Cafés and galleries want a small robot arm that dips a calligraphy brush in ink and writes for guests at the table.
Event crews set it up each morning and carry it away at night.

1. Volume: 4,000 a year.
2. A six-axis arm with 500 mm reach and 3 kg payload at the tool mount.
3. Speed: 180°/s on the first three axes and 360°/s on the three wrist axes.
4. The last axis turns without end. The others make a full turn each way, except where the arm would meet itself or the table.
5. Repeats a stroke within 0.1 mm at the tool mount.
6. Holds brushes with handles of 6 to 9 mm, and presses them with up to 3 N.
7. Tool mount to ISO 9409-1-50-4-M6, so that other tools fit. Beside it, an eight-pole M8 socket gives 24 V at 0.6 A. The arm reports forces on the tool up to 30 N.
8. Stands on a 25 mm table top without drilling it, within 550 × 400 mm including whatever holds it down.
9. Weighs no more than 17 kg ready to work, supply cable included.
10. The arm's foot also fits our customers' stands: four M6 bolts on a 110 mm circle.
11. Runs from our 48 V control cabinet on 300 W at most.
12. If power fails or the stop button is pressed, every axis holds. From standstill, the tool mount sinks no more than 15 mm.
13. Ink and drinks get spilt: IP54, with no cables on the outside of the arm.
14. The electronics of any joint can be changed on site with hand tools.

We are a mid-sized robot builder with our own machine shop, assembly hall and test bay. Outside suppliers cover casting, forging, moulding, pressing, sheet metal, extrusion, grinding, heat treatment, coating, circuit boards and catalogue drive parts.

## Design

**Three kilograms at full stretch**

The links are 243.55 and 213.2 mm, then 85.35 mm to the last axis and 92.1 mm along it to the tool face. Shoulder to last axis is 542 mm. The worst lever at the face is 456.75 + √(85.35² + 92.1²) = 582 mm, so the payload alone asks 3 × 9.81 × 0.582 = 17.1 N m of the shoulder. The arm's own weight is an estimate until parts are weighed.

| Axis | Payload + own weight, N m | Rated | Peak |
|---|---|---|---|
| Shoulder | 17.1 + about 18 | 38 | 56 |
| Elbow | 10.0 + about 7 | 21 | 28 |
| Wrist 1 | 3.7 + about 1 | 7.7 | 12 |

The base axis is upright and only accelerates the load, so it shares the shoulder's drive. Wrists 2 and 3 share wrist 1's.

**One joint in three sizes**

| Choice | Alternative | Why it loses |
|---|---|---|
| Motor in each joint | Motors in the foot, belts outward | Wrist belts cross shoulder and elbow, couple the axes and block full turns |
| Three joint sizes | One large size | Three wrists, each about 1.2 kg heavier, at 0.49 m add 17 N m: 52 against 38 rated |
| Strain-wave gear, 100:1 | Planetary with 3 arcminutes of play | 0.00087 × 582 = 0.5 mm at the tool |
| V-clamps | Eight screws a flange | 80 screws on ten connections, against 20 |
| Catch and slipping star | Spring-applied disc brake | Its coil must hold off the full clamping spring all day; ours lifts a small pin |

Housings are 90, 75 and 63 mm across. Wrist 1 uses the small joint in a longer skirt. Torque is motor × ratio less 30% losses: 0.55 × 100 × 0.7 = 38 N m on the large joint. Speed is 3,000 rpm ÷ 100 = 180°/s, and 6,000 rpm gives the wrists 360°/s. A crossed-roller bearing in each gear unit carries the tilting load. Each joint has one encoder on the motor and an absolute one on the output.

**Wires that turn with the arm**

Five wires run from the foot to every joint. A steel tube, fixed to the output flange, keeps them off the fast motor shaft. A grommet above and a bush below grip them, so the twist of one turn each way reaches no plug. The last axis has a slip ring instead. Its 1 A ways are enough: the tool socket's 14.4 W is 0.3 A at 48 V.

**Holding when the power goes**

A spring drops a pin between the arms of a star on the motor shaft. The star slips between friction washers, which spares the gear. On the large joint it slips at 95 N × 0.35 × 10.5 mm × 2 faces = 0.7 N m, twice the 0.35 N m that the load puts on that shaft. Six arms let the shoulder and elbow move 0.6° at most; four arms on the wrists allow 0.9°. Together that is 6.1 + 3.5 + 2.0 = 11.6 mm at the tool, or about 12 mm in poses where wrist 2 sinks too. The shoulder's star may then slip nearly as far again, since 0.7 N m works against 0.35 N m of load; friction in the gear shortens that. Without it the tool sinks at least 11.6 + 6.1 = 17.7 mm, which is too far. Every star needs more arms before release, to shorten drop and slip alike; their number has to be worked out with the pins' release time, and at full speed a pin will find closer gaps harder to enter. A separate stop wire enables the 12 V supply of gates and brakes, so a broken wire also stops the arm.

**Ten connections under rubber rings**

A spigot centres each pair of flanges and a pin clocks them. Two half clamps on a 20° cone press them together. The large ones give an estimated 12 kN or more. With friction of 0.15 at about 33 mm, on the faces and again through the clamp, that carries about 120 N m against a 56 N m peak. A stretched rubber ring hides and seals the clamp; at turning connections a PTFE ring runs between it and the housing.

**Feeling and holding the brush**

The tool face hangs on three spokes, 8 mm long, 3 wide and 6 thick. At 30 N each spoke sees 10 N × 4 mm ÷ 18 mm³ = 2.2 MPa, or 31 microstrain. A soft lip seals the gap and carries next to no load. Two vee jaws, on a stem below a cross bar, hold the handle against a stop pin.

**Standing on a café table**

An 8 mm aluminium plate, 470 × 308 mm, weighs 3.1 kg. In steel it would be 9.1 kg and take the whole past 21 kg. Two G-clamps hold one long edge. Reaching out over that edge is worst: 56 N m ÷ 54 mm = 1,040 N. The clamp nearer the foot may carry 258 ÷ 420 of that, or 640 N.

**Pieces, materials and processes**

| Pieces | Material | Process and what it asks |
|---|---|---|
| Joint housings, 24,000 a year | A380 | Die cast: 1.5° draft, 0.5 mm stock on machined faces |
| Elbow piece | A356 | Gravity die cast round a sand core, since its hollow bends |
| Foot, tubes, tool body, rear plates | 6061-T6 | Turned, then drilled or milled |
| Output flanges, half clamps, flexure, tool face | 7075-T6 | Turned; the clamps are then slit |
| Motor shafts | C45 | Turned, hardened at the seals, ground in steps |
| Wire tubes; board posts | 304; 303 stainless | Ground tube; turned |
| Brake stars | 301 spring steel | Cut from 1 mm strip |
| Brake brackets | 6061-T6 | Sawn from an extrusion |
| Caps | PC-ABS | Injection moulded |
| Flat rings; tool seal | EPDM; silicone | Moulded |
| Slide rings | PTFE | Turned |
| Cap gaskets | EPDM foam | Cut from 2 mm sheet |
| Boards | FR4 | Reflow soldered |
| Brush holder | 6061-T6 | Sawn or milled flat bar |
| Plate | 6061-T6 | Laser cut, fitted holes drilled |

Gear units, motor kits, bearings, seals, encoder rings, solenoids, slip ring, connectors, handles, G-clamps and brush are bought.

**From bench to table**

Each joint is built on the bench with its brake, its board and its shaft lead or slip ring. The arm then grows outward from the foot: feed the wires, join the flanges, tighten the clamp, seat the ring. Plugs and caps follow, then the holder. To change a board, take off the cap, pull its plugs, free its wire grip and undo three screws.

**Check against the brief**

The model doesn't have either change to the brake stars yet: it still shows them with six and four arms, in the present 301 strip.

| Need | Verdict |
|---|---|
| 1 Volume | Suits the processes above |
| 2 Reach | Met: 542 mm to the last axis |
| 2 Payload | To be tested: 35 of 38 N m rests on estimated weights |
| 3 Speed | To be tested under load; motor speed and ratio allow it |
| 4 Turns | Turning met: drives take ±360°, the twist uses 0.4 mm of the wires' 1 mm of slack, and the last axis is endless. The wires' life in that twist is to be tested. Limits missed: the elbow stops at ±160°, where the arm meets itself, but the shoulder must also stop short of the table, since the 243.55 mm upper arm hangs lower than its axis stands, and wrist 1, turned back 81° from the drawn pose, drives the brush holder into the elbow. Where these two must stop depends on the other axes and on the tool, so the controller's limits have to be worked out for whole poses; the model still lets both turn ±360° |
| 5 Repeatability | To be tested |
| 6 Brush | Handles met: the vees take 5.2 to 10 mm. Grip at 3 N to be tested |
| 7 Tool mount, socket | Met: four M6 on a 50 mm circle, and a 24 V, 0.6 A converter behind the eight-pole socket. Force reading to be tested |
| 8 Table | Size met: 470 × 332 mm with clamps. Their hold at 640 N to be tested |
| 9 Mass | To be confirmed on the scales: an estimated 15.3 kg. The supply cable isn't in the model and must be weighed too |
| 10 Foot | Met: four 6.6 mm holes on a 110 mm circle |
| 11 Power | Missed without a limit in the controller, which isn't there yet: both large joints at rated torque and full speed would draw about 2 × 38 × 3.14 ÷ 0.7 = 341 W. It must slow the joints before the whole arm draws more than 300 W |
| 12 Holding | Missed by the sum: about 12 mm before the stars catch, and about 18 mm with the shoulder's slip, less what gear friction saves; the other stars' slip and the pins' release time add to it. To be tested once the stars have more arms |
| 13 IP54 | To be tested once the foot has a seal against the plate, which the model lacks. No outside cables: met |
| 14 Service | Met with two six-lobe drivers: T10 for the cap, T8 for the board |

I know of these weak spots:
- The large gear's cup bears about 57 N m at starts and stops, against a 56 N m peak. The wrist cups' average limit equals their 7.7 N m rating. Both stay open: the gears' maker must confirm these limits, or the controller must cap the torque lower.
- A stop from full speed puts an estimated 1,050 MPa on a star's arm. This one can't stay: full-hard 301 yields at about 965 MPa, and a broken star lets its axis fall. Before release the strip must be of a harder spring temper, chosen once the new arms' stress is worked out and proved by repeated full-speed stops.
- Pressing the brush down with 3 N gives only about 3 microstrain, averaged over the spokes, so height, not force, must set the stroke's weight.
- No axis has a hard stop; software must count the turns. The output encoder is absolute within one turn only, so how the count survives a power cut must be worked out before release.
- The motor encoder reader's pads and pins still need checking against its data sheet.
- The brush sits 8 mm from one cheek screw and 32 mm from the other, so the far one may only be nipped up.
- Nothing forces the two jaws to move equally, so the user has to centre them when the handle size changes.

design.py (build123d, millimetres) builds the pieces and their assembly, and ends with product, the parts list, where each made piece names the folder of its shop programs. Its other words: bodies: what moves as one, the first standing still; joins: how the copies of a body hold; joints: a tree, each at 0 in the pose drawn; holds_by: the pair that keeps a setting, or hand, or load; couples: gears, screws, belts and cables; cables: drawn only; order: each copy with the way it comes from, and how far; show: about six seconds of the product at work; stands: false if it is held, hung or bolted down; mounted: what a wall, door or bench holds; yearly: how many are made in a year; spec: the ratings, loads, sizes and flows of such a product; drives: what moves each axis; tools: tool points with their payload; unit: two parts of one bought reducer or screw. Part 1 of 4:

FILE: design.py
"""Six-axis table-top collaborative arm (3 kg, 500 mm reach) on a clamped plate, holding a calligraphy brush."""

import math
from functools import cache

from build123d import *


# ---------------------------------------------------------------- axes
SHOULDER_HEIGHT = 151.85
UPPER_ARM = 243.55
ELBOW_OFFSET = 93
FOREARM = 213.2
WRIST_1_OFFSET = 104.05
WRIST_2_OFFSET = 85.35
FLANGE_OFFSET = 92.1
POSE = {"base": -76.5, "shoulder": -133.5, "elbow": -146.5, "wrist 1": 154, "wrist 2": -67.5, "wrist 3": -62}
ZERO = {"base": -90, "shoulder": -90, "elbow": -180, "wrist 1": 180, "wrist 2": 0}  # where each axis counts from

# ---------------------------------------------------------------- sizes that all joints share
LEAD = 0.5  # lead-in chamfer
SEAM = 1  # from a housing's end to the connection that turns under it
SPIGOT_PLAY, PILOT_PLAY = 0.025, 0.015  # a side, off the spigots and off the pilots
FLANGE_HEIGHT, FLANGE_CONE = 2.2, math.tan(math.radians(20))  # of a connection's flanges, over their throats
SPIGOT, SPIGOT_WALL, SPIGOT_ROOM = 1.6, 1.5, 0.2  # centres the coned flange in the square one
CLAMP_SPLIT, CLAMP_SIDE, CLAMP_ROOM = 1.5, 0.2, 0.4  # between the drawn-up half clamps, beside them, and over rims and throats
KEY_PIN_D, KEY_PIN_L, KEY_PIN_OUT = 2, 6, 2.5
GLUE_GAP = 0.02  # a side
BEARING_PRESS, GENERATOR_PRESS = 0.005, 0.01  # a side
DOWEL_PRESS, DOWEL_PLAY = 0.02, 0.02  # on a pin hole's diameter
WALL = 2.5  # of a housing, at its output end
DRAFT = math.tan(math.radians(1.5))
STOCK = 0.5  # on the machined faces of a die casting
BOSS_ANGLES = (60, 180, 300)  # ribs, standoffs and cap screws, from the side port
RIB_WIDTH, PLATE_PIN_ANGLE = 5.5, 120  # a fourth rib takes the pin that clocks the rear plate
PORT_RIB_ANGLES = (50, 90, 130, 230, 270, 310)
WINDOW_WIDTH, WINDOW_LOW, WINDOW_HIGH = 14, -5, 11  # the wires' way from the side port to the board
GEAR_SCREWS = 6
OUTPUT_SCREWS = 6
OUTPUT_DOWEL_ANGLE = 30
REGISTER = 3  # depth of the gear's pilot bore
PILOT = 2  # length of the output flange's pilot
DOWEL_D, DOWEL_L = 3, 6
TUBE_STEP, BUSH_LENGTH, BUSH_FLANGE = 3, 6, 1  # the bush plugs the output flange, from its cup into the wire tube
WIRE_GRIP_R, RUBBER_PRESS = 1.4, 0.2  # the bore of bush and grommet, on a bundle of 3.3; and their oversize, a side, in their seats
TUBE_PLAY, TUBE_PRESS = 0.005, 0.01  # a side: the ground wire tube in its bearing, and in the output flange
INNER_SEAL_WIDTH, INNER_SEAL_LEDGE = 3, 0.5  # between flexspline and motor shaft
SHAFT_STEP, LIP_PRESS = 0.5, 0.2  # a side: from the front journal down to the seal's land and again to the nose; a seal's lip on its land
NOSE_FLAT, TAIL_FLAT, CLIP_COLLAR, CLIP_PLAY = 0.4, 0.6, 1.2, 0.1  # the motor shaft's ends
WINDING_INSET, WINDING_GAP, STACK_LEDGE = 1.8, 1, 0.7  # the end windings stand 1 or more from all metal
WAVE_GAP = 0.6  # fitted height of the bearing's wave washer, 1.5 free
# With linings of friction 0.35 the brakes slip at 0.7, 0.38 and 0.15 N m, which is checked to 10% on each rotor:
# about twice what arm and payload put on the motor shafts, and under the gears' momentary 95, 71 and 35 N m
STAR_THICK, STAR_RING, STAR_TIP, STAR_FILLET = 1, 3.5, 2.5, 2.8
FRICTION_THICK, FRICTION_WIDTH, BRAKE_SPRING_FREE = 0.8, 3, 4
BRAKE_FOOT_D, BRAKE_STEM_D, BRAKE_PLAY = 3.5, 4, 0.06  # the catch pin's guides, in the rear plate and in the solenoid's nose, and its play in them
BRAKE_COLLAR_R, BRAKE_COLLAR, BRAKE_FILLET = 3.3, 2, 1.2
STAR_GAP, BRAKE_COLLAR_ABOVE = 0.5, 0.7  # the arms pass the pin's foot and its lifted collar by these, and catch the collar by 1
BRAKE_STROKE = BRAKE_COLLAR_ABOVE + (STAR_THICK + BRAKE_COLLAR) / 2
BRACKET_WIDTH, BRACKET_LEG, BRACKET_HEAD = 12, 6, 5  # holds the solenoid over the rear plate
BRACKET_PIN_Y, BRACKET_SCREW_LENGTH, BRACKET_THREAD = 4, 10, 8.5
BRACKET_SLOT = 0.3  # its second pin stands in a slot that points at the first, this much longer than wide
NOTCH_WIDTH, NOTCH_CORNER = 13, 3  # in the rear plate
SET_SCREW, SET_SCREW_LENGTH, KEY_HOLE, KEY_ANGLE = 2, 3, 2.2, 145  # of the encoder rings; the key comes in over the housing's low rim
ENCODER_HUB, ENCODER_LIP, ENCODER_GAP = 3.6, 0.6, 0.4  # the output's ring: its height, the lip that stops on the tube, and its gap to the motor shaft
READER_HEIGHT, READER_GAP, CODE_PITCH = 1.63, 1.25, 25.4 / 212  # the motor's reflective reader, the least gap under it, and its ring's lines
BOARD_THICK = 1.6
BOARD_HOLE_R, BOARD_HOLE_LENGTH = 5, 13  # the plug from the hollow shaft passes through
BOARD_SCREW_HOLE, SOLENOID_HOLE, BOARD_NOTCH_CORNER, STANDOFF_NOTCH = 3.2, 11, 1.5, 7
GROMMET_FLANGE, GROMMET_NOSE, GROMMET_NOSE_R, GROMMET_COLLAR = 0.6, 5, 2.5, 2.2  # in the board's slot
TIE_WIDTH, TIE_THICK, TIE_HEAD = 1.8, 0.9, 3.2  # round the grommet's collar
STANDOFF_FLATS, STANDOFF_STUD = 5, 8
# The board has three posts of its own: it is centred on the first, clocked by a slot on the second, and has room round the third
POST_ANGLES, POST_D, POST_PILOT_D, POST_PRESS, POST_PLAY, POST_SLOT, POST_ROOM = (30, 240, 164), 6, 4, 0.04, 0.02, 0.6, 0.4
POST_SCREW, POST_SCREW_LENGTH, POST_THREAD = 2.5, 6, 7
BRAKE_ANGLE, CENTRE_PLUG_ANGLE, MOTOR_PLUG_ANGLE = 88, 136, 270  # from the side port
CENTRE_PLUG_R, SMALL_PLUG_X = 14, 11  # where the wires from the hollow shaft enter their plug; where the brake's and the slip ring's plugs stand
BUS_WAYS = 5
WIRE_BEND = 4.8
PEG_D, PEG_AHEAD, PIN_ROW = 1.7, 7.18, 0.3  # a Nano-Fit socket's pegs, ahead of its pins; the pins, from a side-entry socket's back
UPRIGHT_PIN_ROW = 1.8  # and from a top-entry socket's middle
SOLENOID_D, SOLENOID_HEIGHT, SOLENOID_THREAD, SOLENOID_PITCH = 10, 10, 8, 0.75
CAP_WALL, CAP_BEAD, CAP_FLOOR = 2.2, 1.7, 1.6
RIM_COLLAR, RIM_STEP, CAP_PLAY = 1.5, 0.5, 0.1  # the cap's bead stands on a step of the housing's rim, round a collar
CAP_POCKET, CAP_POCKET_OUT, CAP_BLEND = 7, 0.5, 2  # a screw pocket's width, how far its round end's centre lies outside the screw, and the blend at its mouth
GASKET_THICK, GASKET_FITTED, GASKET_WIDTH = 2, 1.45, 2.6
CAP_CROWN = ((0, 0), (0.06, 0.35), (0.15, 0.62), (0.3, 0.8), (0.52, 0.92), (0.76, 0.98), (1, 1))  # share of inset, share of height
SLIDE_RING_THICK = 0.8
FLAT_RING_GRIP, FLAT_RING_LIP = 0.4, 0.6  # how far a flat ring is stretched, a side, and how far it stands past its band

# Every screw is pre-coated with thread locker, which also seals it. Gear, output and flexure screws are class 12.9, at 2 N m (M3), 4.5 (M4) and 9 (M5);
# ring screws take 1.5 N m (M3) and 0.8 (M2.5)
# Metric threads: pitch, clearance hole, socket head's diameter, key, countersunk head's diameter
PITCH = {2: 0.4, 2.5: 0.45, 3: 0.5, 4: 0.7, 5: 0.8, 6: 1}
CLEARANCE = {2.5: 2.9, 3: 3.4, 4: 4.5, 5: 5.5, 6: 6.6}
HEAD = {2.5: 4.5, 3: 5.5, 4: 7, 5: 8.5, 6: 10}
KEY = {2.5: 2, 3: 2.5, 4: 3, 5: 4, 6: 5}
ISO10642_HEAD = {4: 8.96, 6: 13.44}
DRILL_POINT = 0.3  # height of a 118 degree point, in diameters


class Plugs:
    """A family of keyed wire-to-board connectors."""

    def __init__(self, name, pitch, ends, depth, socket, mated, laid, wall=0.6):
        self.name, self.pitch, self.ends, self.depth, self.socket, self.mated, self.laid, self.wall = name, pitch, ends, depth, socket, mated, laid, wall


NANO_FIT = Plugs("Molex Nano-Fit 8 A", 2.5, ends=1.7, depth=6.2, socket=9, mated=14.5, laid=17)
NANO_FIT_DUAL = Plugs("Molex Nano-Fit 8 A two-row", 2.5, ends=1.7, depth=8, socket=9, mated=14.5, laid=17)
PICO_LOCK = Plugs("Molex Pico-Lock 2.0 6.5 A", 2, ends=3, depth=2, socket=7.7, mated=9.2, laid=9.2, wall=0.25)
PICO_LOCK_FINE = Plugs("Molex Pico-Lock 1.5 3.5 A", 1.5, ends=2.7, depth=2, socket=6.2, mated=7.7, laid=7.7, wall=0.25)
SH = Plugs("JST SH 1 A", 1, ends=1.5, depth=2.9, socket=4.3, mated=6.3, laid=6.3)
GH = Plugs("JST GH 1 A", 1.25, ends=2.25, depth=4.2, socket=4.1, mated=7.2, laid=7.2)


class Socket:
    """A side-entry socket on a board's top. end: the place of its plug's end, on the board, with x the way that the wires leave."""

    def __init__(self, name, family, ways, end):
        self.name, self.family, self.ways, self.end = name, family, ways, end
        self.place = end * Pos(-family.laid, 0, family.depth / 2) * Rot(0, 0, 180) * Rot(0, -90, 0)
        self.pins = end * Pos(PIN_ROW - family.laid, 0)


class UprightSocket:
    """A small top-entry socket on a board's top; its pins lie in a row along x."""

    def __init__(self, name, ways, y):
        self.name, self.family, self.ways = name, SH, ways
        self.place = Pos(SMALL_PLUG_X, y) * Rot(0, 0, 90)
        self.pins = self.place * Pos(-UPRIGHT_PIN_ROW, 0)


def toward_axis(r, angle):
    return Rot(0, 0, angle + 180) * Pos(-r, 0)


class Size:
    """One size of joint. Its z is the motor axis, with the output below and the cap above; the side port opens toward +x."""

    def __init__(self, **given):
        self.given = given
        self.__dict__.update(given)
        # A connection is a square-backed flange and a coned one, face to face in a V-clamp under the flat ring.
        # Its z counts from the mouth, where the flat ring ends on the coned flange's side
        self.neck_r = self.r - 0.5
        self.seat_r = self.r - 1.5
        self.disc_r = self.r - 4.5
        self.flange_r = self.seat_r - self.clamp_wall
        self.throat_r = self.flange_r - FLANGE_HEIGHT
        self.key_r = self.throat_r - KEY_PIN_D
        self.bore_r = self.key_r - KEY_PIN_D
        self.spigot_r = self.bore_r - SPIGOT_PLAY
        self.cup_r = self.bore_r - SPIGOT_WALL
        self.flange_back = self.groove - self.band
        self.face = self.flange_back + self.flange
        self.ledge = self.face - SPIGOT - SPIGOT_ROOM
        self.screw_r = self.seat_r - HEAD[self.ring_screw] / 2 - 0.55
        self.head_slot = HEAD[self.ring_screw] + 0.5
        self.ring_thread = self.ring_screw_length - self.lug - CLAMP_SPLIT + 0.8
        self.shoulder = self.port - self.band
        # the stack along the motor axis
        self.gear_face = self.gear_back - self.gear_length
        self.gear_front = self.gear_face + self.gear_screw
        self.roof = self.gear_face + self.output_thick
        self.web = self.gear_face - self.flange_web
        self.floor = self.gear_back + self.bulkhead
        self.front_bearing = self.gear_back + self.seal_width + 0.5
        self.stator_low = self.front_bearing + self.bearing_width + WINDING_GAP
        self.stator_high = self.stator_low + self.stator_length
        self.stack_low = self.stator_low + self.winding
        self.rear_bearing = self.stator_high + WINDING_GAP
        self.deck = self.rear_bearing + 1.5
        self.deck_r = self.boss_r + 3.6
        self.plate_top = self.deck + self.plate
        self.brake_spring = self.rear_bearing + self.bearing_width
        self.hub_top = self.brake_spring + WAVE_GAP + 1
        self.brake = self.hub_top + 0.4
        self.journal_top = self.brake - 0.7
        self.star = self.brake + FRICTION_THICK
        self.clip = self.star + STAR_THICK + FRICTION_THICK
        self.clip_top = self.clip + self.clip_thick
        self.board = self.plate_top + self.lower_standoff
        self.board_top = self.board + BOARD_THICK
        self.board_r = self.boss_r + 3.9
        self.encoders = self.board - self.sensor_room
        self.code_face = min(self.encoders, self.board - READER_HEIGHT - READER_GAP)
        self.cap_boss = self.plate_top + self.cap_standoff
        self.tube_low, self.tube_high = self.web + TUBE_STEP, self.encoders - ENCODER_LIP
        self.inner_seal = self.roof - INNER_SEAL_LEDGE - INNER_SEAL_WIDTH
        self.shaft_low, self.shaft_high = self.inner_seal + 0.5, self.encoders - ENCODER_HUB - ENCODER_GAP
        self.tube_bearing_low = self.shaft_high - self.tube_bearing_width
        self.shaft_bore_r = self.tube_bearing_r - 0.75
        self.generator_high = self.gear_back - 1
        self.generator_low = self.generator_high - self.generator
        self.nose_clip = self.generator_low - self.clip_thick
        self.seal_land_r = self.journal_r - SHAFT_STEP
        self.nose_r = self.seal_land_r - SHAFT_STEP
        self.nose_flat, self.tail_flat = self.nose_r - NOSE_FLAT, self.tail_r - TAIL_FLAT
        self.motor_set_screw, self.output_set_screw = self.clip_top + 1.7, self.tube_high - 1.5
        self.rotor_bore_r = self.journal_r + 1.25
        self.lead_r = self.stator_r - 2.5
        self.track_r = (self.output_ring_r + 0.5 + self.motor_ring_r) / 2
        self.star_r = self.pin_r - BRAKE_FOOT_D / 2 - STAR_GAP
        self.brake_pin = Rot(0, 0, BRAKE_ANGLE) * Pos(self.pin_r, 0)
        self.bracket_top, self.bracket_pin_depth = self.board - 1, KEY_PIN_L - self.plate + 0.5
        # the leads from the side port and the motor rise through notches in the board's edge, and bend inward to their plugs
        self.riser_r = self.boss_r + 0.5
        self.plug_r = self.riser_r - WIRE_BEND
        family = "Heavy" if self.plugs is NANO_FIT else "Light"
        # the side port's plug lies along a chord, so that it is pulled over the open board and not toward the wall
        self.port_socket = Socket(f"{family} side-entry", self.plugs, BUS_WAYS, Pos(*self.port_plug) * Rot(0, 0, 90))
        self.centre_socket = Socket(f"{family} side-entry", self.plugs, BUS_WAYS, toward_axis(CENTRE_PLUG_R, CENTRE_PLUG_ANGLE))
        self.brake_socket = UprightSocket("Brake", 2, self.pin_r - 2)
        self.motor_socket = Socket(f"{family} motor", self.motor_plugs, 3, Rot(0, 0, MOTOR_PLUG_ANGLE) * Pos(self.plug_r, 0))
        self.gear_angles = [(k + 0.5) * 360 / GEAR_SCREWS for k in range(GEAR_SCREWS)]
        self.output_angles = [k * 360 / OUTPUT_SCREWS for k in range(OUTPUT_SCREWS)]
        self.port_mouth = Pos(self.port, 0, 0) * Rot(0, 90, 0)
        self.output_mouth = Pos(0, 0, -self.out - SEAM)


# The first line of each size is its outside
LARGE = Size(name="Large", r=45, out=64.5, port=54.5, band=8.5, blend=6, rim=35, slope=14, top=52, crown=9, boss_r=37,
             pocket=20, clamp_wall=7.8, groove=2.5, flange=2, cone_tip=1.4, ring_screw=3, ring_screw_length=10, lug=3,
             gear=20, gear_r=41, gear_back=-29.5, gear_length=32, gear_screw=4, gear_screw_length=35, flexspline_r=25.5, generator=8,
             output_r=31, output_thick=14, output_screw=5, output_screw_length=12, output_circle_r=23, pilot_r=12, flange_web=5,
             bulkhead=7, seal_r=13.5, seal_width=4, land_r=8, bearing="6804", journal_r=10, bearing_r=16, bearing_width=7, race_r=11.9,
             stator_r=30, stator_length=25, winding=3.5, rotor_r=19, plate=3, pin_r=24, star_arms=6, star_root=7, tail_r=9, groove_r=8.5, nose_groove_r=8.5, clip_thick=1.2,
             tube_r=5, tube_bore_r=4.25, tube_bearing="6700", tube_bearing_r=7.5, tube_bearing_width=4,
             output_ring_r=12.5, motor_ring_r=17, sensor_room=3.2, lower_standoff=22, cap_standoff=32, loop_top=6, port_plug=(22, -6.5), plugs=NANO_FIT, motor_plugs=NANO_FIT)
MEDIUM = Size(name="Medium", r=37.5, out=48, port=57, band=7, blend=9, rim=28.5, slope=21, top=55, crown=10, boss_r=30,
              pocket=24, clamp_wall=6.6, groove=2, flange=1.7, cone_tip=1, ring_screw=2.5, ring_screw_length=8, lug=2.2,
              gear=17, gear_r=33.5, gear_back=-17.5, gear_length=27, gear_screw=3, gear_screw_length=30, flexspline_r=21.5, generator=7,
              output_r=25, output_thick=12, output_screw=4, output_screw_length=12, output_circle_r=17.5, pilot_r=10, flange_web=5,
              bulkhead=6, seal_r=11, seal_width=3, land_r=7, bearing="6803", journal_r=8.5, bearing_r=13, bearing_width=5, race_r=9.95,
              stator_r=25, stator_length=18, winding=2.5, rotor_r=15.5, plate=3, pin_r=20, star_arms=6, star_root=6, tail_r=7.5, groove_r=7.15, nose_groove_r=7.15, clip_thick=1,
              tube_r=4, tube_bore_r=3.25, tube_bearing="MR128", tube_bearing_r=6, tube_bearing_width=3.5,
              output_ring_r=10.5, motor_ring_r=14.5, sensor_room=3.2, lower_standoff=20, cap_standoff=30, loop_top=6, port_plug=(15.9, -4), plugs=NANO_FIT, motor_plugs=NANO_FIT)
SMALL = Size(name="Small", r=31.5, out=42.35, port=42, band=7, blend=7, rim=26.5, slope=17, top=44, crown=7, boss_r=24.5,
             pocket=20, clamp_wall=6.6, groove=2, flange=1.7, cone_tip=1, ring_screw=2.5, ring_screw_length=8, lug=2.2,
             gear=14, gear_r=27.5, gear_back=-18.5, gear_length=22, gear_screw=3, gear_screw_length=25, flexspline_r=18, generator=6,
             output_r=20, output_thick=9, output_screw=3, output_screw_length=10, output_circle_r=12.5, pilot_r=8, flange_web=4,
             bulkhead=6, seal_r=10, seal_width=3, land_r=6, bearing="6802", journal_r=7.5, bearing_r=12, bearing_width=5, race_r=8.95,
             stator_r=19, stator_length=14, winding=2, rotor_r=12.5, plate=2.5, pin_r=16.6, star_arms=4, star_root=5.5, tail_r=7, groove_r=6.7, nose_groove_r=6.2, clip_thick=1,
             tube_r=3.5, tube_bore_r=2.85, tube_bearing="MR117", tube_bearing_r=5.5, tube_bearing_width=3,
             output_ring_r=8.5, motor_ring_r=11.2, sensor_room=2.3, lower_standoff=18, cap_standoff=28, loop_top=4.4, port_plug=(13.4, -6.5), plugs=PICO_LOCK, motor_plugs=PICO_LOCK_FINE)
LONG = Size(**{**SMALL.given, "name": "Long", "out": WRIST_1_OFFSET - SMALL.port - SEAM})  # wrist 1: the small joint in a longer skirt
SLIP_RING_SOCKET = UprightSocket("Slip ring", 4, 9.2)  # fused; on every small board, and used on wrist 3

# ---------------------------------------------------------------- foot, tubes, elbow piece
FOOT_R, FOOT_SKIRT, FOOT_ROOM_R = 64, 20, 46
FOOT_HEIGHT = SHOULDER_HEIGHT - LARGE.out - SEAM
FOOT_BOLT_R, FOOT_POCKET_D, FOOT_POCKET_FLOOR = 55, 11.5, 13
FOOT_BOLT_ANGLES = (45, 135, 225, 315)
FOOT_LIP_R, FOOT_LIP_D, FOOT_LIP = 59.5, 8, 27  # takes the feather edge off each pocket's lip
FOOT_DOWEL_D, FOOT_DOWEL_L, FOOT_DOWEL_ANGLES = 5, 12, (0, 180)
FOOT_DOWEL_DEPTH, FOOT_SLOT = FOOT_DOWEL_L / 2 + 1, 2  # the second pin stands in a radial slot, this much longer than wide
INLET_Z, INLET_THREAD, INLET_PITCH, INLET_SEAT_D, INLET_SEAT = 13, 16, 1.5, 22, 62  # supply socket at the back
UPPER_TUBE_R = 32.5
UPPER_TUBE_BORE_R, UPPER_TUBE_END_R, TUBE_END_WALL = 27.5, 21.5, 4  # the bore narrows under the smaller flange
UPPER_TUBE = UPPER_ARM - LARGE.port - MEDIUM.port
ELBOW_A = ELBOW_OFFSET - MEDIUM.out - SEAM  # from the bend's corner to the mouth at the elbow joint
ELBOW_B = 52.5  # and to the mouth at the forearm
ELBOW_WALLS = (5.5, 4.5, 4, 4, 4, 4.5, 5.5)
ELBOW_STOCK, ELBOW_END_WALL = 1.5, 3.5
FOREARM_TUBE_R = 27
FOREARM_TUBE_BORE_R, FOREARM_TUBE_END_R = 21.5, 15.5
FOREARM_TUBE = FOREARM - ELBOW_B - SMALL.port

# ---------------------------------------------------------------- tool flange; z = 0 at the mouth of its connection
TOOL_R = SMALL.r
TOOL_FACE = SMALL.out + SEAM - FLANGE_OFFSET
TOOL_PLATE, TOOL_GAP = 13, 0.5
TOOL_END = TOOL_FACE + TOOL_PLATE + TOOL_GAP
TOOL_WEB, TOOL_WEB_HOLE_R, TOOL_ROOM_R = -11.5, 12.5, 21.5
FLEXURE_Z, FLEXURE_THICK, FLEXURE_R, FLEXURE_SCREW_R = -26, 6, 27.5, 24.5
FLEXURE_SCREW_ANGLES = (30, 90, 150, 210, 270, 330)
FLEXURE_DOWEL_ANGLE = 60
HUB_R, HUB_SCREW_R, HUB_PILOT_R, HUB_DOWEL_ANGLE = 12.5, 8, 3.5, 60
SPOKE_ANGLES, SPOKE_R, SPOKE_LENGTH, SPOKE_WIDTH, SPOKE_CORNER = (0, 120, 240), 16.5, 8, 3, 1.5
TOOL_SEAL_R, TOOL_SEAL_DEPTH, TOOL_SEAL_BASE, TOOL_REBATE_R = 29, 2.6, 1.2, 30.5
TOOL_SEAL_GRIP, TOOL_SEAL_LIP, TOOL_SEAL_BEND = 0.1, 0.5, 0.3  # its press in the seat, its lip's thickness, and how far the tool face bends the lip
TOOL_BOARD_R, TOOL_POST_R, TOOL_POST = 20.5, 16.5, 5
TOOL_BOARD, TOOL_POST_STUD, TOOL_POST_THREAD = TOOL_WEB - TOOL_POST, 3, 3.75
TOOL_BOARD_NOTCH = (180, 15.5, 8)  # passes the tool socket's leads as the board goes in: angle, inner radius, width
TOOL_SOCKET_Z, TOOL_SOCKET_THREAD, TOOL_SOCKET_SEAT_D, TOOL_SOCKET_SEAT = -20, 8, 12, 30.5  # M8 socket, on the far side
TOOL_POST_ANGLES, TOOL_PLUG_R = (30, 150, 270), 6
# The tool socket's eight cores end in two plugs, each narrow enough to pass its threaded hole
TOOL_LEAD_SOCKETS = [Socket(name, SH, ways, Pos(-TOOL_PLUG_R, y) * Rot(0, 0, 180)) for name, ways, y in (("Tool lead", 5, 3.5), ("Tool output", 3, -4.5))]
TOOL_BOARD_SCREW_ANGLES = [-angle for angle in TOOL_POST_ANGLES]  # the board hangs upside down
# ISO 9409-1-50-4-M6
ISO_CIRCLE_R, ISO_RECESS_R, ISO_RECESS_DEPTH, ISO_PIN_D, ISO_PIN_DEPTH, ISO_PIN_ANGLE = 25, 15.75, 6, 6, 6.5, 135
ISO_SCREW_ANGLES, ISO_THREAD = (0, 90, 180, 270), 7.6  # blind, since they lie inside the seal

# ---------------------------------------------------------------- brush holder; z = 0 at the tool face
BAR_LENGTH, BAR_WIDTH, BAR_THICK = 78, 18, 10
BAR_EAR_ROOT, BAR_EAR_HOLE, BAR_EAR_THICK = 32, 35, 7
LUG_WIDTH, LUG_CORNER, LOCATING_STUD_D, LOCATING_STUD, LOCATING_HEAD = 12, 4, 4, 6, 5  # on the far side, for the tool face's pin hole
STEM_WIDTH, STEM_THICK, STEM_LENGTH, STEM_SCREW_Y = 24, 10, 81, 7
CLAMP_LENGTH, CLAMP_THICK, CLAMP_SCREW_X, JAW_WIDTH = 50, 10, 20, 12
CHEEK_THICK, CHEEK_HEIGHT, CHEEK_RISE = 6, 10, 1
BRUSH_X, BRUSH_D, BRUSH_TOP, BRUSH_LENGTH = 12, 6, -16, 222
STOP_PIN_D, STOP_PIN_L = 4, 20  # the brush is pushed up against it
VEE_DEPTH, JAW_SLOT = 3.6, (3.5, 7)  # square vees take handles of 5.2 to 10; the slot's centres, from the jaw's face
JAW_GAP = BRUSH_D / 2 * math.sqrt(2) - VEE_DEPTH  # a side
CHEEK_Y = JAW_GAP + JAW_WIDTH
CLAMP_Z = -BAR_THICK - STEM_LENGTH

# ---------------------------------------------------------------- plate; the foot's axis is the origin
PLATE_LENGTH, PLATE_WIDTH, PLATE_THICK, PLATE_X, PLATE_CORNER = 470, 308, 8, 48, 8
PLATE_CORNER_HOLE, PLATE_HOLE_INSET = 8, 10
PLATE_SMALL_HOLES = ((273, -126), (255, -144), (273, -60))  # M4
HANDLES, HANDLE_SPAN, HANDLE_HEIGHT, HANDLE_WIDTH = ((-132, -60), (233, 31)), 96, 25, 10
TABLE_CLAMPS = ((-162, 102), (258, 98))
TABLE_THICK, SPINDLE_LENGTH = 25, 46
TABLE_TOP = TABLE_THICK + SPINDLE_LENGTH  # the clamps' spindles are the lowest points


# ================================================================ sketch and feature helpers
def polar(r, angle, z=0):
    return Vector(r * math.cos(math.radians(angle)), r * math.sin(math.radians(angle)), z)


def traced(points):
    """A profile's points (r, z) with its rounded corners (r, z, radius) worked out: (r, z, centre of the arc that ends there, or None)."""
    path = []
    for k, point in enumerate(points):
        if len(point) == 2:
            path.append((*point, None))
            continue
        corner = Vector(*point[:2])
        back, on = ((Vector(*points[k + way][:2]) - corner).normalized() for way in (-1, 1))
        half = math.radians(back.get_angle(on)) / 2
        start, end = (corner + way * (point[2] / math.tan(half)) for way in (back, on))
        centre = corner + (back + on).normalized() * (point[2] / math.sin(half))
        path += [(start.X, start.Y, None), (end.X, end.Y, (centre.X, centre.Y))]
    return path


def outline(points, plane=Plane.XZ):
    """A closed sketch through a profile's points."""
    path = traced(points)
    with BuildSketch(plane) as sketch:
        with BuildLine():
            for a, b in zip(path, path[1:] + path[:1]):
                start, end = Vector(*a[:2]), Vector(*b[:2])
                if b[2]:
                    centre = Vector(*b[2])
                    ThreePointArc(start, centre + ((start + end) / 2 - centre).normalized() * (start - centre).length, end)
                else:
                    Line(start, end)
        make_face()
    return sketch.sketch


def turned(outside, inside):
    """The half section of a turned piece; both profiles run from its low end to its high end."""
    return outline(outside + inside[::-1])


def annulus(inner, outer, low, high):
    return outline([(inner, low), (outer, low), (outer, high), (inner, high)])


def tool_shape(points):
    """What a drill, reamer or tap leaves, from its profile: the mouth is at the origin, and the hole goes toward -z."""
    with BuildPart() as hole:
        revolve(outline([(0, points[0][1]), *points] + ([] if points[-1][0] == 0 else [(0, points[-1][1])])), Axis.Z)
    return hole.part


def tap_drill(d):
    return d - PITCH[d]


def tapped_depth(d, thread):
    """How deep a blind tapped hole is drilled."""
    return thread + 3 * PITCH[d]


def tapped(d, thread):
    core, deep = tap_drill(d), tapped_depth(d, thread)
    return tool_shape([(d / 2, 0), (d / 2, -thread), (core / 2, -thread), (core / 2, -deep), (0, -deep - DRILL_POINT * core)])


def reamed(d, depth):
    return tool_shape([(d / 2, 0), (d / 2, -depth), (d / 2 - 0.1, -depth), (d / 2 - 0.1, -depth - 0.6), (0, -depth - 0.6 - DRILL_POINT * (d - 0.2))])


def through(d, depth):
    return tool_shape([(d / 2, 0), (d / 2, -depth)])


def countersunk(d, across, depth):
    return tool_shape([(across / 2 + 0.2, 0.2), (d / 2, (d - across) / 2), (d / 2, -depth)])


def cut(shape, places):
    """Takes a shape out of the part that is being built, at each place."""
    add([place * shape for place in places], mode=Mode.SUBTRACT)


def from_above(r, angles, z):
    return [Pos(polar(r, angle, z)) for angle in angles]


def from_below(r, angles, z):
    return [Pos(polar(r, angle, z)) * Rot(180, 0, 0) for angle in angles]


def radial(r, angles, z):
    """Places on a round face, with their z pointing outward."""
    return [Rot(0, 0, angle) * Pos(r, 0, z) * Rot(0, 90, 0) for angle in angles]


def square_flange(s):
    """Its profile, from the shoulder to the face."""
    return [(s.throat_r, -s.band), (s.throat_r, s.flange_back), (s.flange_r, s.flange_back), (s.flange_r, s.face)]


def cone_z(s, r):
    return s.face + s.cone_tip + (s.flange_r - r) * FLANGE_CONE


def coned_flange(s):
    """Its profile, from the spigot's end to the shoulder."""
    end = s.face - SPIGOT
    return [(s.spigot_r - 0.3, end), (s.spigot_r, end + 0.3), (s.spigot_r, s.face), (s.flange_r, s.face),
            (s.flange_r, cone_z(s, s.flange_r)), (s.throat_r, cone_z(s, s.throat_r)), (s.throat_r, 0)]


def key_hole(s, mouth):
    """In a square flange."""
    cut(reamed(KEY_PIN_D + DOWEL_PLAY, KEY_PIN_OUT + 0.5), [mouth * Pos(s.key_r, 0, s.face)])


def key_seat_place(s, mouth):
    return mouth * from_below(s.key_r, [0], s.face)[0]


def key_seat(s, mouth):
    """In a coned flange, which the key pin is pressed into."""
    cut(reamed(KEY_PIN_D - DOWEL_PRESS, KEY_PIN_L - KEY_PIN_OUT), [key_seat_place(s, mouth)])


def flange_cuts(s):
    """What is machined round and in a cast flange: its face, rim and groove, and the bore for the spigot."""
    with BuildPart() as cutter:
        revolve(outline([(0, 3), (s.r, 3), (s.r, -s.band), *square_flange(s), (s.bore_r + LEAD, s.face), (s.bore_r, s.face - LEAD),
                         (s.bore_r, s.ledge), (0, s.ledge)]), Axis.Z)
    return cutter.part


def half_clamp_profile(s):
    """Its groove bears on the back of one flange and on the cone of the other, and clears their rims."""
    low, high, lip, floor = CLAMP_SIDE - s.band, -CLAMP_SIDE, s.throat_r + CLAMP_ROOM, s.flange_r + CLAMP_ROOM
    outside = [(s.seat_r, low), (s.seat_r, high - 0.3), (s.seat_r - 0.3, high)]
    inside = [(lip, low), (lip, s.flange_back), (floor, s.flange_back), (floor, cone_z(s, floor)), (lip, cone_z(s, lip)), (lip, high)]
    return outside, inside


def ring_screw_place(s):
    """Under its head, in the half clamp's lug; it crosses the split into the other half."""
    return Pos(s.screw_r, CLAMP_SPLIT / 2 + s.lug, -s.band / 2) * Rot(-90, 0, 0)


def ring_thread_place(s):
    return Pos(-s.screw_r, CLAMP_SPLIT / 2, -s.band / 2) * Rot(90, 0, 0)


def make_half_clamp(s):
    """Two alike make a V-clamp. Their screws press the flanges together with 12 kN or more (Large) and 8 kN (the others):
    friction alone then carries over twice the joint's peak torque, and the faces stay shut under three times its tilt"""
    with BuildPart() as part:
        revolve(turned(*half_clamp_profile(s)), Axis.Z)
        split(bisect_by=Plane.ZX.offset(CLAMP_SPLIT / 2), keep=Keep.TOP)
        with BuildSketch(Plane(ring_screw_place(s))):
            with Locations((s.head_slot / 2, 0)):
                SlotCenterToCenter(s.head_slot, s.head_slot)
        extrude(amount=s.r, mode=Mode.SUBTRACT)
        cut(through(CLEARANCE[s.ring_screw], s.lug), [ring_screw_place(s)])
        cut(tapped(s.ring_screw, s.ring_thread), [ring_thread_place(s)])
    return part.part


def rim_plane(s, lift=0, share=1):
    """The sloping plane between housing and cap."""
    slope = math.atan(share * math.tan(math.radians(s.slope)))
    return Plane((0, 0, s.rim + lift), x_dir=(math.cos(slope), 0, math.sin(slope)), z_dir=(-math.sin(slope), 0, math.cos(slope)))


def oval(plane, r):
    """The face on a sloping plane that looks round from along the axis."""
    return plane * Face(Wire([Edge.make_ellipse(r / plane.z_dir.Z, r)]))


# ================================================================ joint housing
@cache
def housing_skin(s):
    """Barrel and neck with their blend, as the two die halves form them."""
    reach = s.r + 35
    with BuildPart() as skin:
        with Locations(Pos(0, 0, -reach) * Rot(0, 0, 180)):
            Cylinder(s.r, 2 * reach, align=(Align.CENTER, Align.CENTER, Align.MIN))
        with BuildSketch(Plane.YZ):
            Circle(s.neck_r)
        extrude(amount=reach)
        fillet([edge for edge in skin.edges() if edge.geom_type not in (GeomType.LINE, GeomType.CIRCLE)], s.blend)
        split(bisect_by=rim_plane(s), keep=Keep.BOTTOM)
        split(bisect_by=Plane.YZ.offset(s.shoulder), keep=Keep.BOTTOM)
        split(bisect_by=Plane.XY.offset(-s.out - STOCK), keep=Keep.TOP)
    return skin.part


def gear_room_r(s, z):
    return s.r - WALL - (z + s.out) * DRAFT


@cache
def gear_room(s):
    """The core from the output end; its slope leads the gear into the register."""
    low, step, roof = -s.out - STOCK - 1, s.gear_back - REGISTER, s.gear_back - STOCK
    with BuildPart() as room:
        revolve(outline([(0, low), (gear_room_r(s, low), low), (gear_room_r(s, step - 1), step - 1), (s.gear_r - STOCK, step + STOCK),
                         (s.gear_r - STOCK - 0.1, roof, 0.8), (0, roof)]), Axis.Z)
    return room.part


def motor_room_r(s, z):
    return s.r - CAP_WALL - (s.rim + s.r * math.tan(math.radians(s.slope)) - z) * DRAFT


@cache
def motor_room(s):
    """The core from the cap's end: the stator's sleeve stands in it, tied to the wall by four ribs."""
    high, deck, bearing_top = s.top + 5, s.deck + STOCK, s.front_bearing + s.bearing_width
    sleeve_r, depth = s.stator_r + 2.2, s.deck + STOCK - s.floor

    def bore(r, low, top):
        return [(r - STOCK - (top - low) * DRAFT, low), (r - STOCK, top)]

    with BuildPart() as room:
        revolve(outline([(0, s.gear_back - STOCK), *bore(s.seal_r, s.gear_back - STOCK, s.front_bearing + STOCK),
                         *bore(s.bearing_r, s.front_bearing + STOCK, bearing_top), (s.bearing_r + 2.5, bearing_top),
                         (s.bearing_r + 2.7, s.floor, 0.8), (s.stator_r - 1.2, s.floor, 0.8), (s.stator_r - 1, s.stack_low + STOCK),
                         (s.stator_r - STOCK - 0.3, s.stack_low + STOCK), (s.stator_r - STOCK + 0.2, deck),
                         (sleeve_r, deck), (sleeve_r + depth * DRAFT, s.floor, 1), (motor_room_r(s, s.floor), s.floor, 1),
                         (motor_room_r(s, high), high), (0, high)]), Axis.Z)
        with BuildPart(mode=Mode.PRIVATE) as rib:
            foot = RIB_WIDTH / 2 + (depth + 1) * DRAFT
            extrude(outline([(-foot, s.floor - 1), (foot, s.floor - 1), (RIB_WIDTH / 2, deck), (-RIB_WIDTH / 2, deck)], Plane.YZ.offset(s.stator_r + 0.5)),
                    amount=s.r - s.stator_r, dir=(1, 0, 0))
        cut(rib.part, [Rot(0, 0, angle) for angle in (*BOSS_ANGLES, PLATE_PIN_ANGLE)])
    return room.part


@cache
def port_room(s):
    """The core from the side port: a pocket down to the barrel, a ribbed one round the flange's boss, and the window for the wires."""
    end, floor = s.port + s.face + STOCK, s.shoulder - s.pocket
    bore, boss, wall = s.bore_r - STOCK, s.flange_r + STOCK, s.neck_r - CAP_WALL
    with BuildPart() as room:
        revolve(outline([(floor, boss + (end - floor) * DRAFT), (floor, wall - s.pocket * DRAFT), (s.shoulder, wall), (end + 1, wall), (end + 1, boss), (end, boss)], Plane.XY), Axis.X)
        with BuildPart(mode=Mode.PRIVATE) as rib:
            crest, foot = s.shoulder - 0.5, 1 + s.pocket * DRAFT
            extrude(outline([(floor - 1, -foot), (crest, -1), (crest, 1), (floor - 1, foot)], Plane.XY), amount=s.r, dir=(0, 0, 1))
        cut(rib.part, [Rot(angle, 0, 0) for angle in PORT_RIB_ANGLES])
        revolve(outline([(floor, 0), (floor, bore - (end - floor) * DRAFT), (end, bore), (end + 1, bore), (end + 1, 0)], Plane.XY), Axis.X)
        Cylinder(s.r, 2 * s.r, mode=Mode.SUBTRACT)
        with BuildSketch(Plane.YZ.offset(s.r + 0.5)):
            with Locations((0, (WINDOW_LOW + WINDOW_HIGH) / 2)):
                RectangleRounded(WINDOW_WIDTH, WINDOW_HIGH - WINDOW_LOW, 3)
        extrude(amount=-6, taper=2)
    return room.part


def port_boss(s):
    """What the side port's flange is cut from, before the core shapes it."""
    with BuildPart() as boss:
        with BuildSketch(Plane.YZ.offset(s.shoulder)):
            Circle(s.flange_r + 2)
        extrude(amount=s.band + s.face + STOCK)
    return boss.part


def rim_collar(s):
    """Centres the cap, and carries its gasket."""
    with BuildPart() as collar:
        loft([oval(rim_plane(s, lift), s.r - RIM_STEP - lift * DRAFT) for lift in (0, RIM_COLLAR)], ruled=True)
    return collar.part


@cache
def housing_casting(s):
    """Die cast, with stock on the faces that fit."""
    with BuildPart() as casting:
        add(housing_skin(s))
        add([port_boss(s), rim_collar(s)])
        for room in (gear_room, motor_room, port_room):
            add(room(s), mode=Mode.SUBTRACT)
    return casting.part


def housing_thread(s):
    return STANDOFF_STUD + 1 - s.plate  # for the cap standoffs


def make_housing(s):
    bearing_top, seat, relief = s.front_bearing + s.bearing_width, s.bearing_r - BEARING_PRESS, s.stator_r - STACK_LEDGE
    with BuildPart() as part:
        add(housing_casting(s))
        # from the cap's end: deck, stator bore, room for its end winding, bearing seat, seal bore
        revolve(outline([(0, s.gear_back - 1), (s.seal_r + LEAD, s.gear_back - 1), (s.seal_r + LEAD, s.gear_back), (s.seal_r, s.gear_back + LEAD), (s.seal_r, s.front_bearing),
                         (seat, s.front_bearing), (seat, bearing_top - LEAD), (seat + LEAD, bearing_top), (relief, bearing_top), (relief, s.stack_low),
                         (s.stator_r, s.stack_low), (s.stator_r, s.deck - LEAD), (s.stator_r + LEAD, s.deck), (s.deck_r, s.deck),
                         (s.deck_r, s.deck + 1), (0, s.deck + 1)]), Axis.Z, mode=Mode.SUBTRACT)
        cut(tapped(3, housing_thread(s)), from_above(s.boss_r, BOSS_ANGLES, s.deck))
        cut(reamed(KEY_PIN_D + DOWEL_PLAY, KEY_PIN_L - s.plate + 0.5), from_above(s.boss_r, [PLATE_PIN_ANGLE], s.deck))
        # from the output end: end face, the gear's register and seat
        revolve(outline([(0, -s.out - 1), (s.r + 1, -s.out - 1), (s.r + 1, -s.out), (s.gear_r, -s.out), (s.gear_r, s.gear_back), (0, s.gear_back)]), Axis.Z, mode=Mode.SUBTRACT)
        cut(through(s.gear_screw, s.bulkhead + 0.5), from_below(s.boss_r, s.gear_angles, s.gear_back))
        # the side port
        cut(flange_cuts(s), [s.port_mouth])
        key_hole(s, s.port_mouth)
    return part.part


# ================================================================ cap and seals
def crown(s, inset, lift, top):
    """The cap's dome: its sections tip from the rim's slope to level as they rise."""
    return Solid.make_loft([oval(rim_plane(s, lift + (top - s.rim - lift) * up, 1 - up), s.r + 0.3 - inset - s.crown * inward).outer_wire() for inward, up in CAP_CROWN])


def cap_pockets(s, floor, width, blend=0):
    """Drafted slots over the three screws, open outward; the blend at their mouths runs out on the dome."""
    mouth = s.top + 0.15
    with BuildPart(mode=Mode.PRIVATE) as pocket:
        with BuildSketch(Plane.XY.offset(floor)):
            with Locations((s.boss_r + CAP_POCKET_OUT + 6, 0)):
                SlotCenterToCenter(12, width)
        extrude(amount=mouth - floor, taper=-3)
        if blend:
            with Locations((s.boss_r + 6, 0, mouth)):
                Box(40, 3 * width, 1, align=(Align.CENTER, Align.CENTER, Align.MIN))
            fillet(pocket.faces().filter_by(Plane.XY).sort_by(Axis.Z)[1].inner_wires()[0].edges(), blend)
    return [Rot(0, 0, angle) * pocket.part for angle in BOSS_ANGLES]


@cache
def cap_outside(s):
    """Dome and bead, less the three screw pockets."""
    floor = s.cap_boss + CAP_FLOOR
    with BuildPart() as outside:
        loft([oval(rim_plane(s, lift), s.r + out) for out, lift in ((CAP_BEAD, 0), (CAP_BEAD - 0.1, 2.9), (CAP_BEAD - 0.9, 3.8))], ruled=True)
        add(crown(s, 0, 2, s.top))
        add(cap_pockets(s, floor, CAP_POCKET, CAP_BLEND), mode=Mode.SUBTRACT)
        cut(through(CLEARANCE[3], CAP_FLOOR), from_above(s.boss_r, BOSS_ANGLES, floor))
    return outside.part


@cache
def cap_room(s):
    """The inside: the recess for the housing's collar and the gasket, and the dome less the screw bosses."""
    with BuildPart() as room:
        add(crown(s, CAP_WALL + 0.3, 1.8, s.top - CAP_WALL))
        add(cap_pockets(s, s.cap_boss - 1, CAP_POCKET + 3.8), mode=Mode.SUBTRACT)
        with Locations(from_above(s.boss_r, BOSS_ANGLES, s.cap_boss)):  # seats for its standoffs
            Cone(3.3, 3.2, 3, align=(Align.CENTER, Align.CENTER, Align.MAX))
        loft([oval(rim_plane(s, lift), s.r - RIM_STEP + CAP_PLAY - lift * DRAFT) for lift in (-1, RIM_COLLAR + GASKET_FITTED)], ruled=True)
    return room.part


def make_cap(s):
    with BuildPart() as part:
        add(cap_outside(s))
        add(cap_room(s), mode=Mode.SUBTRACT)
    return part.part


def gasket_ovals(s):
    """Half axes of its outer and inner edge."""
    return [(r / rim_plane(s).z_dir.Z, r) for r in (s.r - RIM_STEP, s.r - RIM_STEP - GASKET_WIDTH)]


def make_gasket(s):
    """Closed-cell EPDM sponge; it lies flat on z = 0, and the cap squeezes it by 30%."""
    outer, inner = gasket_ovals(s)
    with BuildPart() as part:
        with BuildSketch():
            Ellipse(*outer)
            Ellipse(*inner, mode=Mode.SUBTRACT)
        extrude(amount=GASKET_THICK)
    return part.part


def make_flat_ring(s):
    """Drawn as moulded. It is stretched over the V-clamp, and its edge presses on the slide ring or on the tube's shoulder."""
    inner, outer = s.seat_r - FLAT_RING_GRIP, s.neck_r + 0.1
    with BuildPart() as part:
        revolve(outline([(inner, -s.band), (outer, -s.band, 0.3), (outer, FLAT_RING_LIP, 0.3), (inner, FLAT_RING_LIP)]), Axis.Z)
    return part.part


def slide_ring_radii(s):
    return s.disc_r + 0.2, s.neck_r


def make_slide_ring(s):
    with BuildPart() as part:
        revolve(annulus(*slide_ring_radii(s), 0, SLIDE_RING_THICK), Axis.Z)
    return part.part


# ================================================================ the turning parts of a joint
def output_flange_profile(s):
    """Its disc carries the slide ring, and its hub reaches into the gear; the wire tube is pressed into it as far as a step."""
    mouth, step, nose = -s.out - SEAM, s.gear_face + PILOT, s.inner_seal - 0.2
    pilot, seat, hub = s.pilot_r - PILOT_PLAY, s.tube_r - TUBE_PLAY - TUBE_PRESS, s.tube_r + 2
    end, disc = mouth + s.face - SPIGOT, min(s.gear_face - 1, mouth + 4.5)
    outside = [*((r, mouth + z) for r, z in coned_flange(s)), (s.disc_r, mouth), (s.disc_r, disc - 0.3), (s.disc_r - 0.3, disc), (s.output_r, disc),
               (s.output_r, s.gear_face), (pilot, s.gear_face), (pilot, step - LEAD), (pilot - LEAD, step), (hub, step), (hub, nose)]
    inside = [(s.cup_r, end), (s.cup_r, s.web), (s.tube_bore_r + LEAD, s.web), (s.tube_bore_r, s.web + LEAD),
              (s.tube_bore_r, s.tube_low), (seat, s.tube_low), (seat, nose - LEAD), (seat + LEAD, nose)]
    return outside, inside


def make_output_flange(s):
    with BuildPart() as part:
        revolve(turned(*output_flange_profile(s)), Axis.Z)
        cut(through(CLEARANCE[s.output_screw], s.flange_web), from_above(s.output_circle_r, s.output_angles, s.gear_face))
        cut(through(DOWEL_D - DOWEL_PRESS, s.flange_web), from_above(s.output_circle_r, [OUTPUT_DOWEL_ANGLE], s.gear_face))
        key_seat(s, s.output_mouth)
    return part.part


def wire_tube_profile(s):
    r = s.tube_r - TUBE_PLAY
    return [(r - 0.2, s.tube_low), (r, s.tube_low + LEAD), (r, s.tube_high - LEAD), (r - 0.2, s.tube_high)], [(s.tube_bore_r, s.tube_low), (s.tube_bore_r, s.tube_high)]


def make_wire_tube(s):
    """Keeps the wires off the fast shaft, and carries the output's encoder ring; just under that ring it runs in a ball bearing."""
    with BuildPart() as part:
        revolve(turned(*wire_tube_profile(s)), Axis.Z)
    return part.part


def shaft_collar(s):
    """Where the collar that the magnet ring stops on begins and ends."""
    return s.stator_low, s.stator_low + 1.5


def shaft_grooves(s):
    """DIN 471, at the nose and the tail: radius, from and to. Each clip lies against its groove's outer flank."""
    return (s.nose_groove_r, s.nose_clip, s.generator_low + CLIP_PLAY), (s.groove_r, s.clip - CLIP_PLAY, s.clip_top)


def shaft_rounds(s):
    """What is ground, with radius, from and to: the inner seal's land, the nose that the wave generator is pressed on, the shaft seal's land, and both journals.
    Each is smaller than the next, so that nothing is pushed over a seal's track; the first three are induction hardened to 55 HRC."""
    nose, journal = s.nose_clip - CLIP_COLLAR, s.journal_r + BEARING_PRESS
    return ((s.land_r, s.shaft_low, nose), (s.nose_r + GENERATOR_PRESS, nose, s.generator_high), (s.seal_land_r, s.generator_high, s.front_bearing - 1),
            (journal, s.front_bearing - 1, s.front_bearing + s.bearing_width), (journal, s.rear_bearing, s.journal_top))

def motor_shaft_profile(s, grinding=0):
    """From the gear's end: the ground steps, each with its lead-in, the magnet seat, the rear journal, and the tail, which is bored for the wire tube's bearing."""
    journal, seat, end = s.journal_r + BEARING_PRESS + grinding, s.rotor_bore_r - GLUE_GAP, s.tail_r - PILOT_PLAY
    (low, high), shoulder, edge = shaft_collar(s), s.front_bearing + s.bearing_width, 0.3
    steps = [point for r, start, stop in shaft_rounds(s)[:4] for point in ((r + grinding - 0.2, start), (r + grinding, start + 0.6), (r + grinding, stop))]
    outside = [*steps, (seat, shoulder), (seat, low), (seat + 1, low), (seat + 1, high), (seat, high),
               (seat, s.rear_bearing - edge), (seat - edge, s.rear_bearing), (journal, s.rear_bearing), (journal, s.journal_top - edge), (journal - edge, s.journal_top),
               (end, s.journal_top), (end, s.shaft_high - edge), (end - edge, s.shaft_high)]
    bore = s.tube_bearing_r - BEARING_PRESS
    inside = [(s.shaft_bore_r, s.shaft_low), (s.shaft_bore_r, s.tube_bearing_low), (bore, s.tube_bearing_low), (bore, s.shaft_high - edge), (bore + edge, s.shaft_high)]
    return outside, inside


def make_motor_shaft(s):
    with BuildPart() as part:
        revolve(turned(*motor_shaft_profile(s)), Axis.Z)
        for r, low, high in shaft_grooves(s):
            revolve(annulus(r, s.journal_r, low, high), Axis.Z, mode=Mode.SUBTRACT)
        # one flat keys the wave generator, the other the friction washers and the encoder ring
        for flat, low, high in ((s.nose_flat, s.shaft_low, s.generator_high), (s.tail_flat - PILOT_PLAY, s.journal_top, s.shaft_high)):
            with Locations((flat, 0, low)):
                Box(3, 2 * s.tail_r, high - low, align=(Align.MIN, Align.CENTER, Align.MIN), mode=Mode.SUBTRACT)
    return part.part


def rear_plate_profile(s):
    pilot, rim, hub, lip = s.stator_r - PILOT_PLAY, s.deck_r - 0.3, s.bearing_r + 1.25, s.bearing_r - 2
    outside = [(pilot - LEAD, s.rear_bearing), (pilot, s.rear_bearing + LEAD), (pilot, s.deck), (rim, s.deck), (rim, s.plate_top), (hub, s.plate_top), (hub, s.hub_top)]
    inside = [(s.bearing_r + 0.3, s.rear_bearing), (s.bearing_r, s.rear_bearing + 0.3), (s.bearing_r, s.hub_top - 1), (lip, s.hub_top - 1), (lip, s.hub_top)]
    return outside, inside


def rear_plate_notches(s):
    """Angle, inner radius and width of the notches for the bus wires and the motor's leads."""
    return (0, s.boss_r - 4, NOTCH_WIDTH), (MOTOR_PLUG_ANGLE, s.lead_r - 2, NOTCH_WIDTH)


def notch_sketch(notches, corner, z=0):
    """Radial notches, open outward."""
    with BuildSketch(Plane.XY.offset(z)) as sketch:
        for angle, inner, width in notches:
            with Locations(Rot(0, 0, angle) * Pos(inner + 15, 0)):
                RectangleRounded(30, width, corner)
    return sketch.sketch


def bracket_fixings(s, z, angle=BRAKE_ANGLE):
    """Seen from below: the place of the brake bracket's screw, and those of its two pins."""
    screw, *pins = (Rot(0, 0, angle) * Pos(s.boss_r, y, z) * Rot(180, 0, 0) for y in (0, -BRACKET_PIN_Y, BRACKET_PIN_Y))
    return screw, pins


def make_rear_plate(s):
    screw, pins = bracket_fixings(s, s.deck)
    with BuildPart() as part:
        revolve(turned(*rear_plate_profile(s)), Axis.Z)
        cut(through(CLEARANCE[3], s.plate), [*from_above(s.boss_r, BOSS_ANGLES, s.plate_top), screw])
        cut(through(KEY_PIN_D - DOWEL_PRESS, s.plate), [*from_above(s.boss_r, [PLATE_PIN_ANGLE], s.plate_top), *pins])
        cut(through(POST_PILOT_D, s.plate), from_above(s.boss_r, POST_ANGLES, s.plate_top))
        cut(through(BRAKE_FOOT_D, s.plate + 2), from_above(s.pin_r, [BRAKE_ANGLE], s.plate_top))
        extrude(notch_sketch(rear_plate_notches(s), NOTCH_CORNER, s.plate_top), amount=-s.plate - 2, mode=Mode.SUBTRACT)
    return part.part


def bracket_section(s):
    """(r, z) of the extrusion: its leg stands outside the star, and its head reaches in over the catch pin."""
    inner, outer, tip, under = s.boss_r - BRACKET_LEG / 2, s.boss_r + BRACKET_LEG / 2, s.pin_r - SOLENOID_D / 2, s.bracket_top - BRACKET_HEAD
    return [(inner, s.plate_top), (outer, s.plate_top), (outer, s.bracket_top), (tip, s.bracket_top), (tip, under), (inner - 0.6, under), (inner, under - 0.6)]


def bracket_slot(s):
    with BuildSketch(Plane.XY.offset(s.plate_top)) as slot:
        with Locations((s.boss_r, BRACKET_PIN_Y)):
            SlotCenterToCenter(BRACKET_SLOT, KEY_PIN_D + DOWEL_PLAY, rotation=90)
    return slot.sketch


def make_brake_bracket(s):
    """Pinned and screwed to the rear plate; it takes the upper share of the star's blow from the solenoid's nose. It lies along x here."""
    screw, pins = bracket_fixings(s, s.plate_top, 0)
    with BuildPart() as part:
        extrude(outline(bracket_section(s)), amount=BRACKET_WIDTH / 2, both=True)
        cut(through(SOLENOID_THREAD, BRACKET_HEAD), [Pos(s.pin_r, 0, s.bracket_top)])
        cut(tapped(3, BRACKET_THREAD), [screw])
        cut(reamed(KEY_PIN_D + DOWEL_PLAY, s.bracket_pin_depth), pins[:1])
        extrude(bracket_slot(s), amount=s.bracket_pin_depth, mode=Mode.SUBTRACT)
    return part.part


def post_profile(s):
    """z = 0 on the rear plate."""
    r, low, high = POST_D / 2, 0.2 - s.plate, s.lower_standoff + BOARD_THICK - 0.2
    foot, pilot = (POST_PILOT_D + POST_PRESS) / 2, (POST_PILOT_D - POST_PLAY) / 2
    return [(foot - 0.2, low), (foot, low + 0.4), (foot, 0), (r, 0), (r, s.lower_standoff), (pilot, s.lower_standoff), (pilot, high - 0.3), (pilot - 0.3, high)]


def make_lower_standoff(s):
    """A post for the board and its read heads: pressed into the rear plate, with a pilot in the board. The cap touches neither."""
    profile = post_profile(s)
    with BuildPart() as part:
        revolve(turned(profile, [(0, profile[0][1]), (0, profile[-1][1])]), Axis.Z)
        cut(tapped(POST_SCREW, POST_THREAD), [Pos(0, 0, profile[-1][1])])
    return part.part


def make_brake_star(s):
    """Slips between its friction washers once the pin has caught an arm. Stopped from full speed, it puts up to 1050 MPa on that arm's fillet."""
    hub = s.tail_r + STAR_RING
    with BuildPart() as part:
        with BuildSketch() as star:
            with PolarLocations(0, s.star_arms, start_angle=180 / s.star_arms):
                Polygon((s.tail_r, -s.star_root / 2), (hub - 1, -s.star_root / 2), (s.star_r + 0.5, -STAR_TIP / 2),
                        (s.star_r + 0.5, STAR_TIP / 2), (hub - 1, s.star_root / 2), (s.tail_r, s.star_root / 2), align=None)
            Circle(hub)
            Circle(s.star_r, mode=Mode.INTERSECT)
            fillet([corner for corner in star.vertices() if abs(Vector(corner).length - hub) < 0.01], STAR_FILLET)
            Circle(s.tail_r + 0.1, mode=Mode.SUBTRACT)
        extrude(amount=STAR_THICK)
    return part.part


def board_notches(s):
    """The plugs from the side port and the motor come up through them."""
    return [(angle, s.plug_r, NOTCH_WIDTH) for angle in (0, MOTOR_PLUG_ANGLE)]


def post_holes(s):
    """Place, width and length of the board's holes; the slot points at the first."""
    first, second, third = (polar(s.boss_r, angle) for angle in POST_ANGLES)
    return ((Pos(first), POST_PILOT_D, POST_PILOT_D), (Location(Plane(second, x_dir=first - second)), POST_PILOT_D, POST_PILOT_D + POST_SLOT),
            (Pos(third), POST_PILOT_D + POST_ROOM, POST_PILOT_D + POST_ROOM))


def make_drive_board(s):
    with BuildPart() as part:
        with BuildSketch():
            Circle(s.board_r)
            add(notch_sketch(board_notches(s), BOARD_NOTCH_CORNER), mode=Mode.SUBTRACT)
            with PolarLocations(s.boss_r + STANDOFF_NOTCH / 2, len(BOSS_ANGLES), start_angle=BOSS_ANGLES[0]):
                SlotCenterToCenter(STANDOFF_NOTCH, STANDOFF_NOTCH, mode=Mode.SUBTRACT)
            SlotOverall(BOARD_HOLE_LENGTH, 2 * BOARD_HOLE_R, rotation=90, mode=Mode.SUBTRACT)
            for place, width, length in post_holes(s):
                with Locations(place):
                    if length > width:
                        SlotOverall(length, width, mode=Mode.SUBTRACT)
                    else:
                        Circle(width / 2, mode=Mode.SUBTRACT)
            with Locations(s.brake_pin):
                Circle(SOLENOID_HOLE / 2, mode=Mode.SUBTRACT)
            for socket in (s.port_socket, s.centre_socket, s.motor_socket):
                if socket.family is NANO_FIT:
                    with Locations([socket.pins * Pos(PEG_AHEAD, side * (socket.ways - 1) * NANO_FIT.pitch / 2) for side in (-1, 1)]):
                        Circle(PEG_D / 2, mode=Mode.SUBTRACT)
        extrude(amount=BOARD_THICK)
    return part.part


# ================================================================ bought parts of a joint
def ring(inner, outer, low, high):
    with BuildPart() as part:
        revolve(annulus(inner, outer, low, high), Axis.Z)
    return part.part


def d_bore(r, flat, z=0):
    """The sketch of a bore with one flat, toward +x."""
    with BuildSketch(Plane.XY.offset(z)) as sketch:
        Circle(r)
        with Locations((flat, 0)):
            Rectangle(r, 2 * r, align=(Align.MIN, Align.CENTER), mode=Mode.SUBTRACT)
    return sketch.sketch


def roller_path(s):
    """Middle and half height of the crossed rollers."""
    return (s.gear_front + s.roof) / 2, 1.2
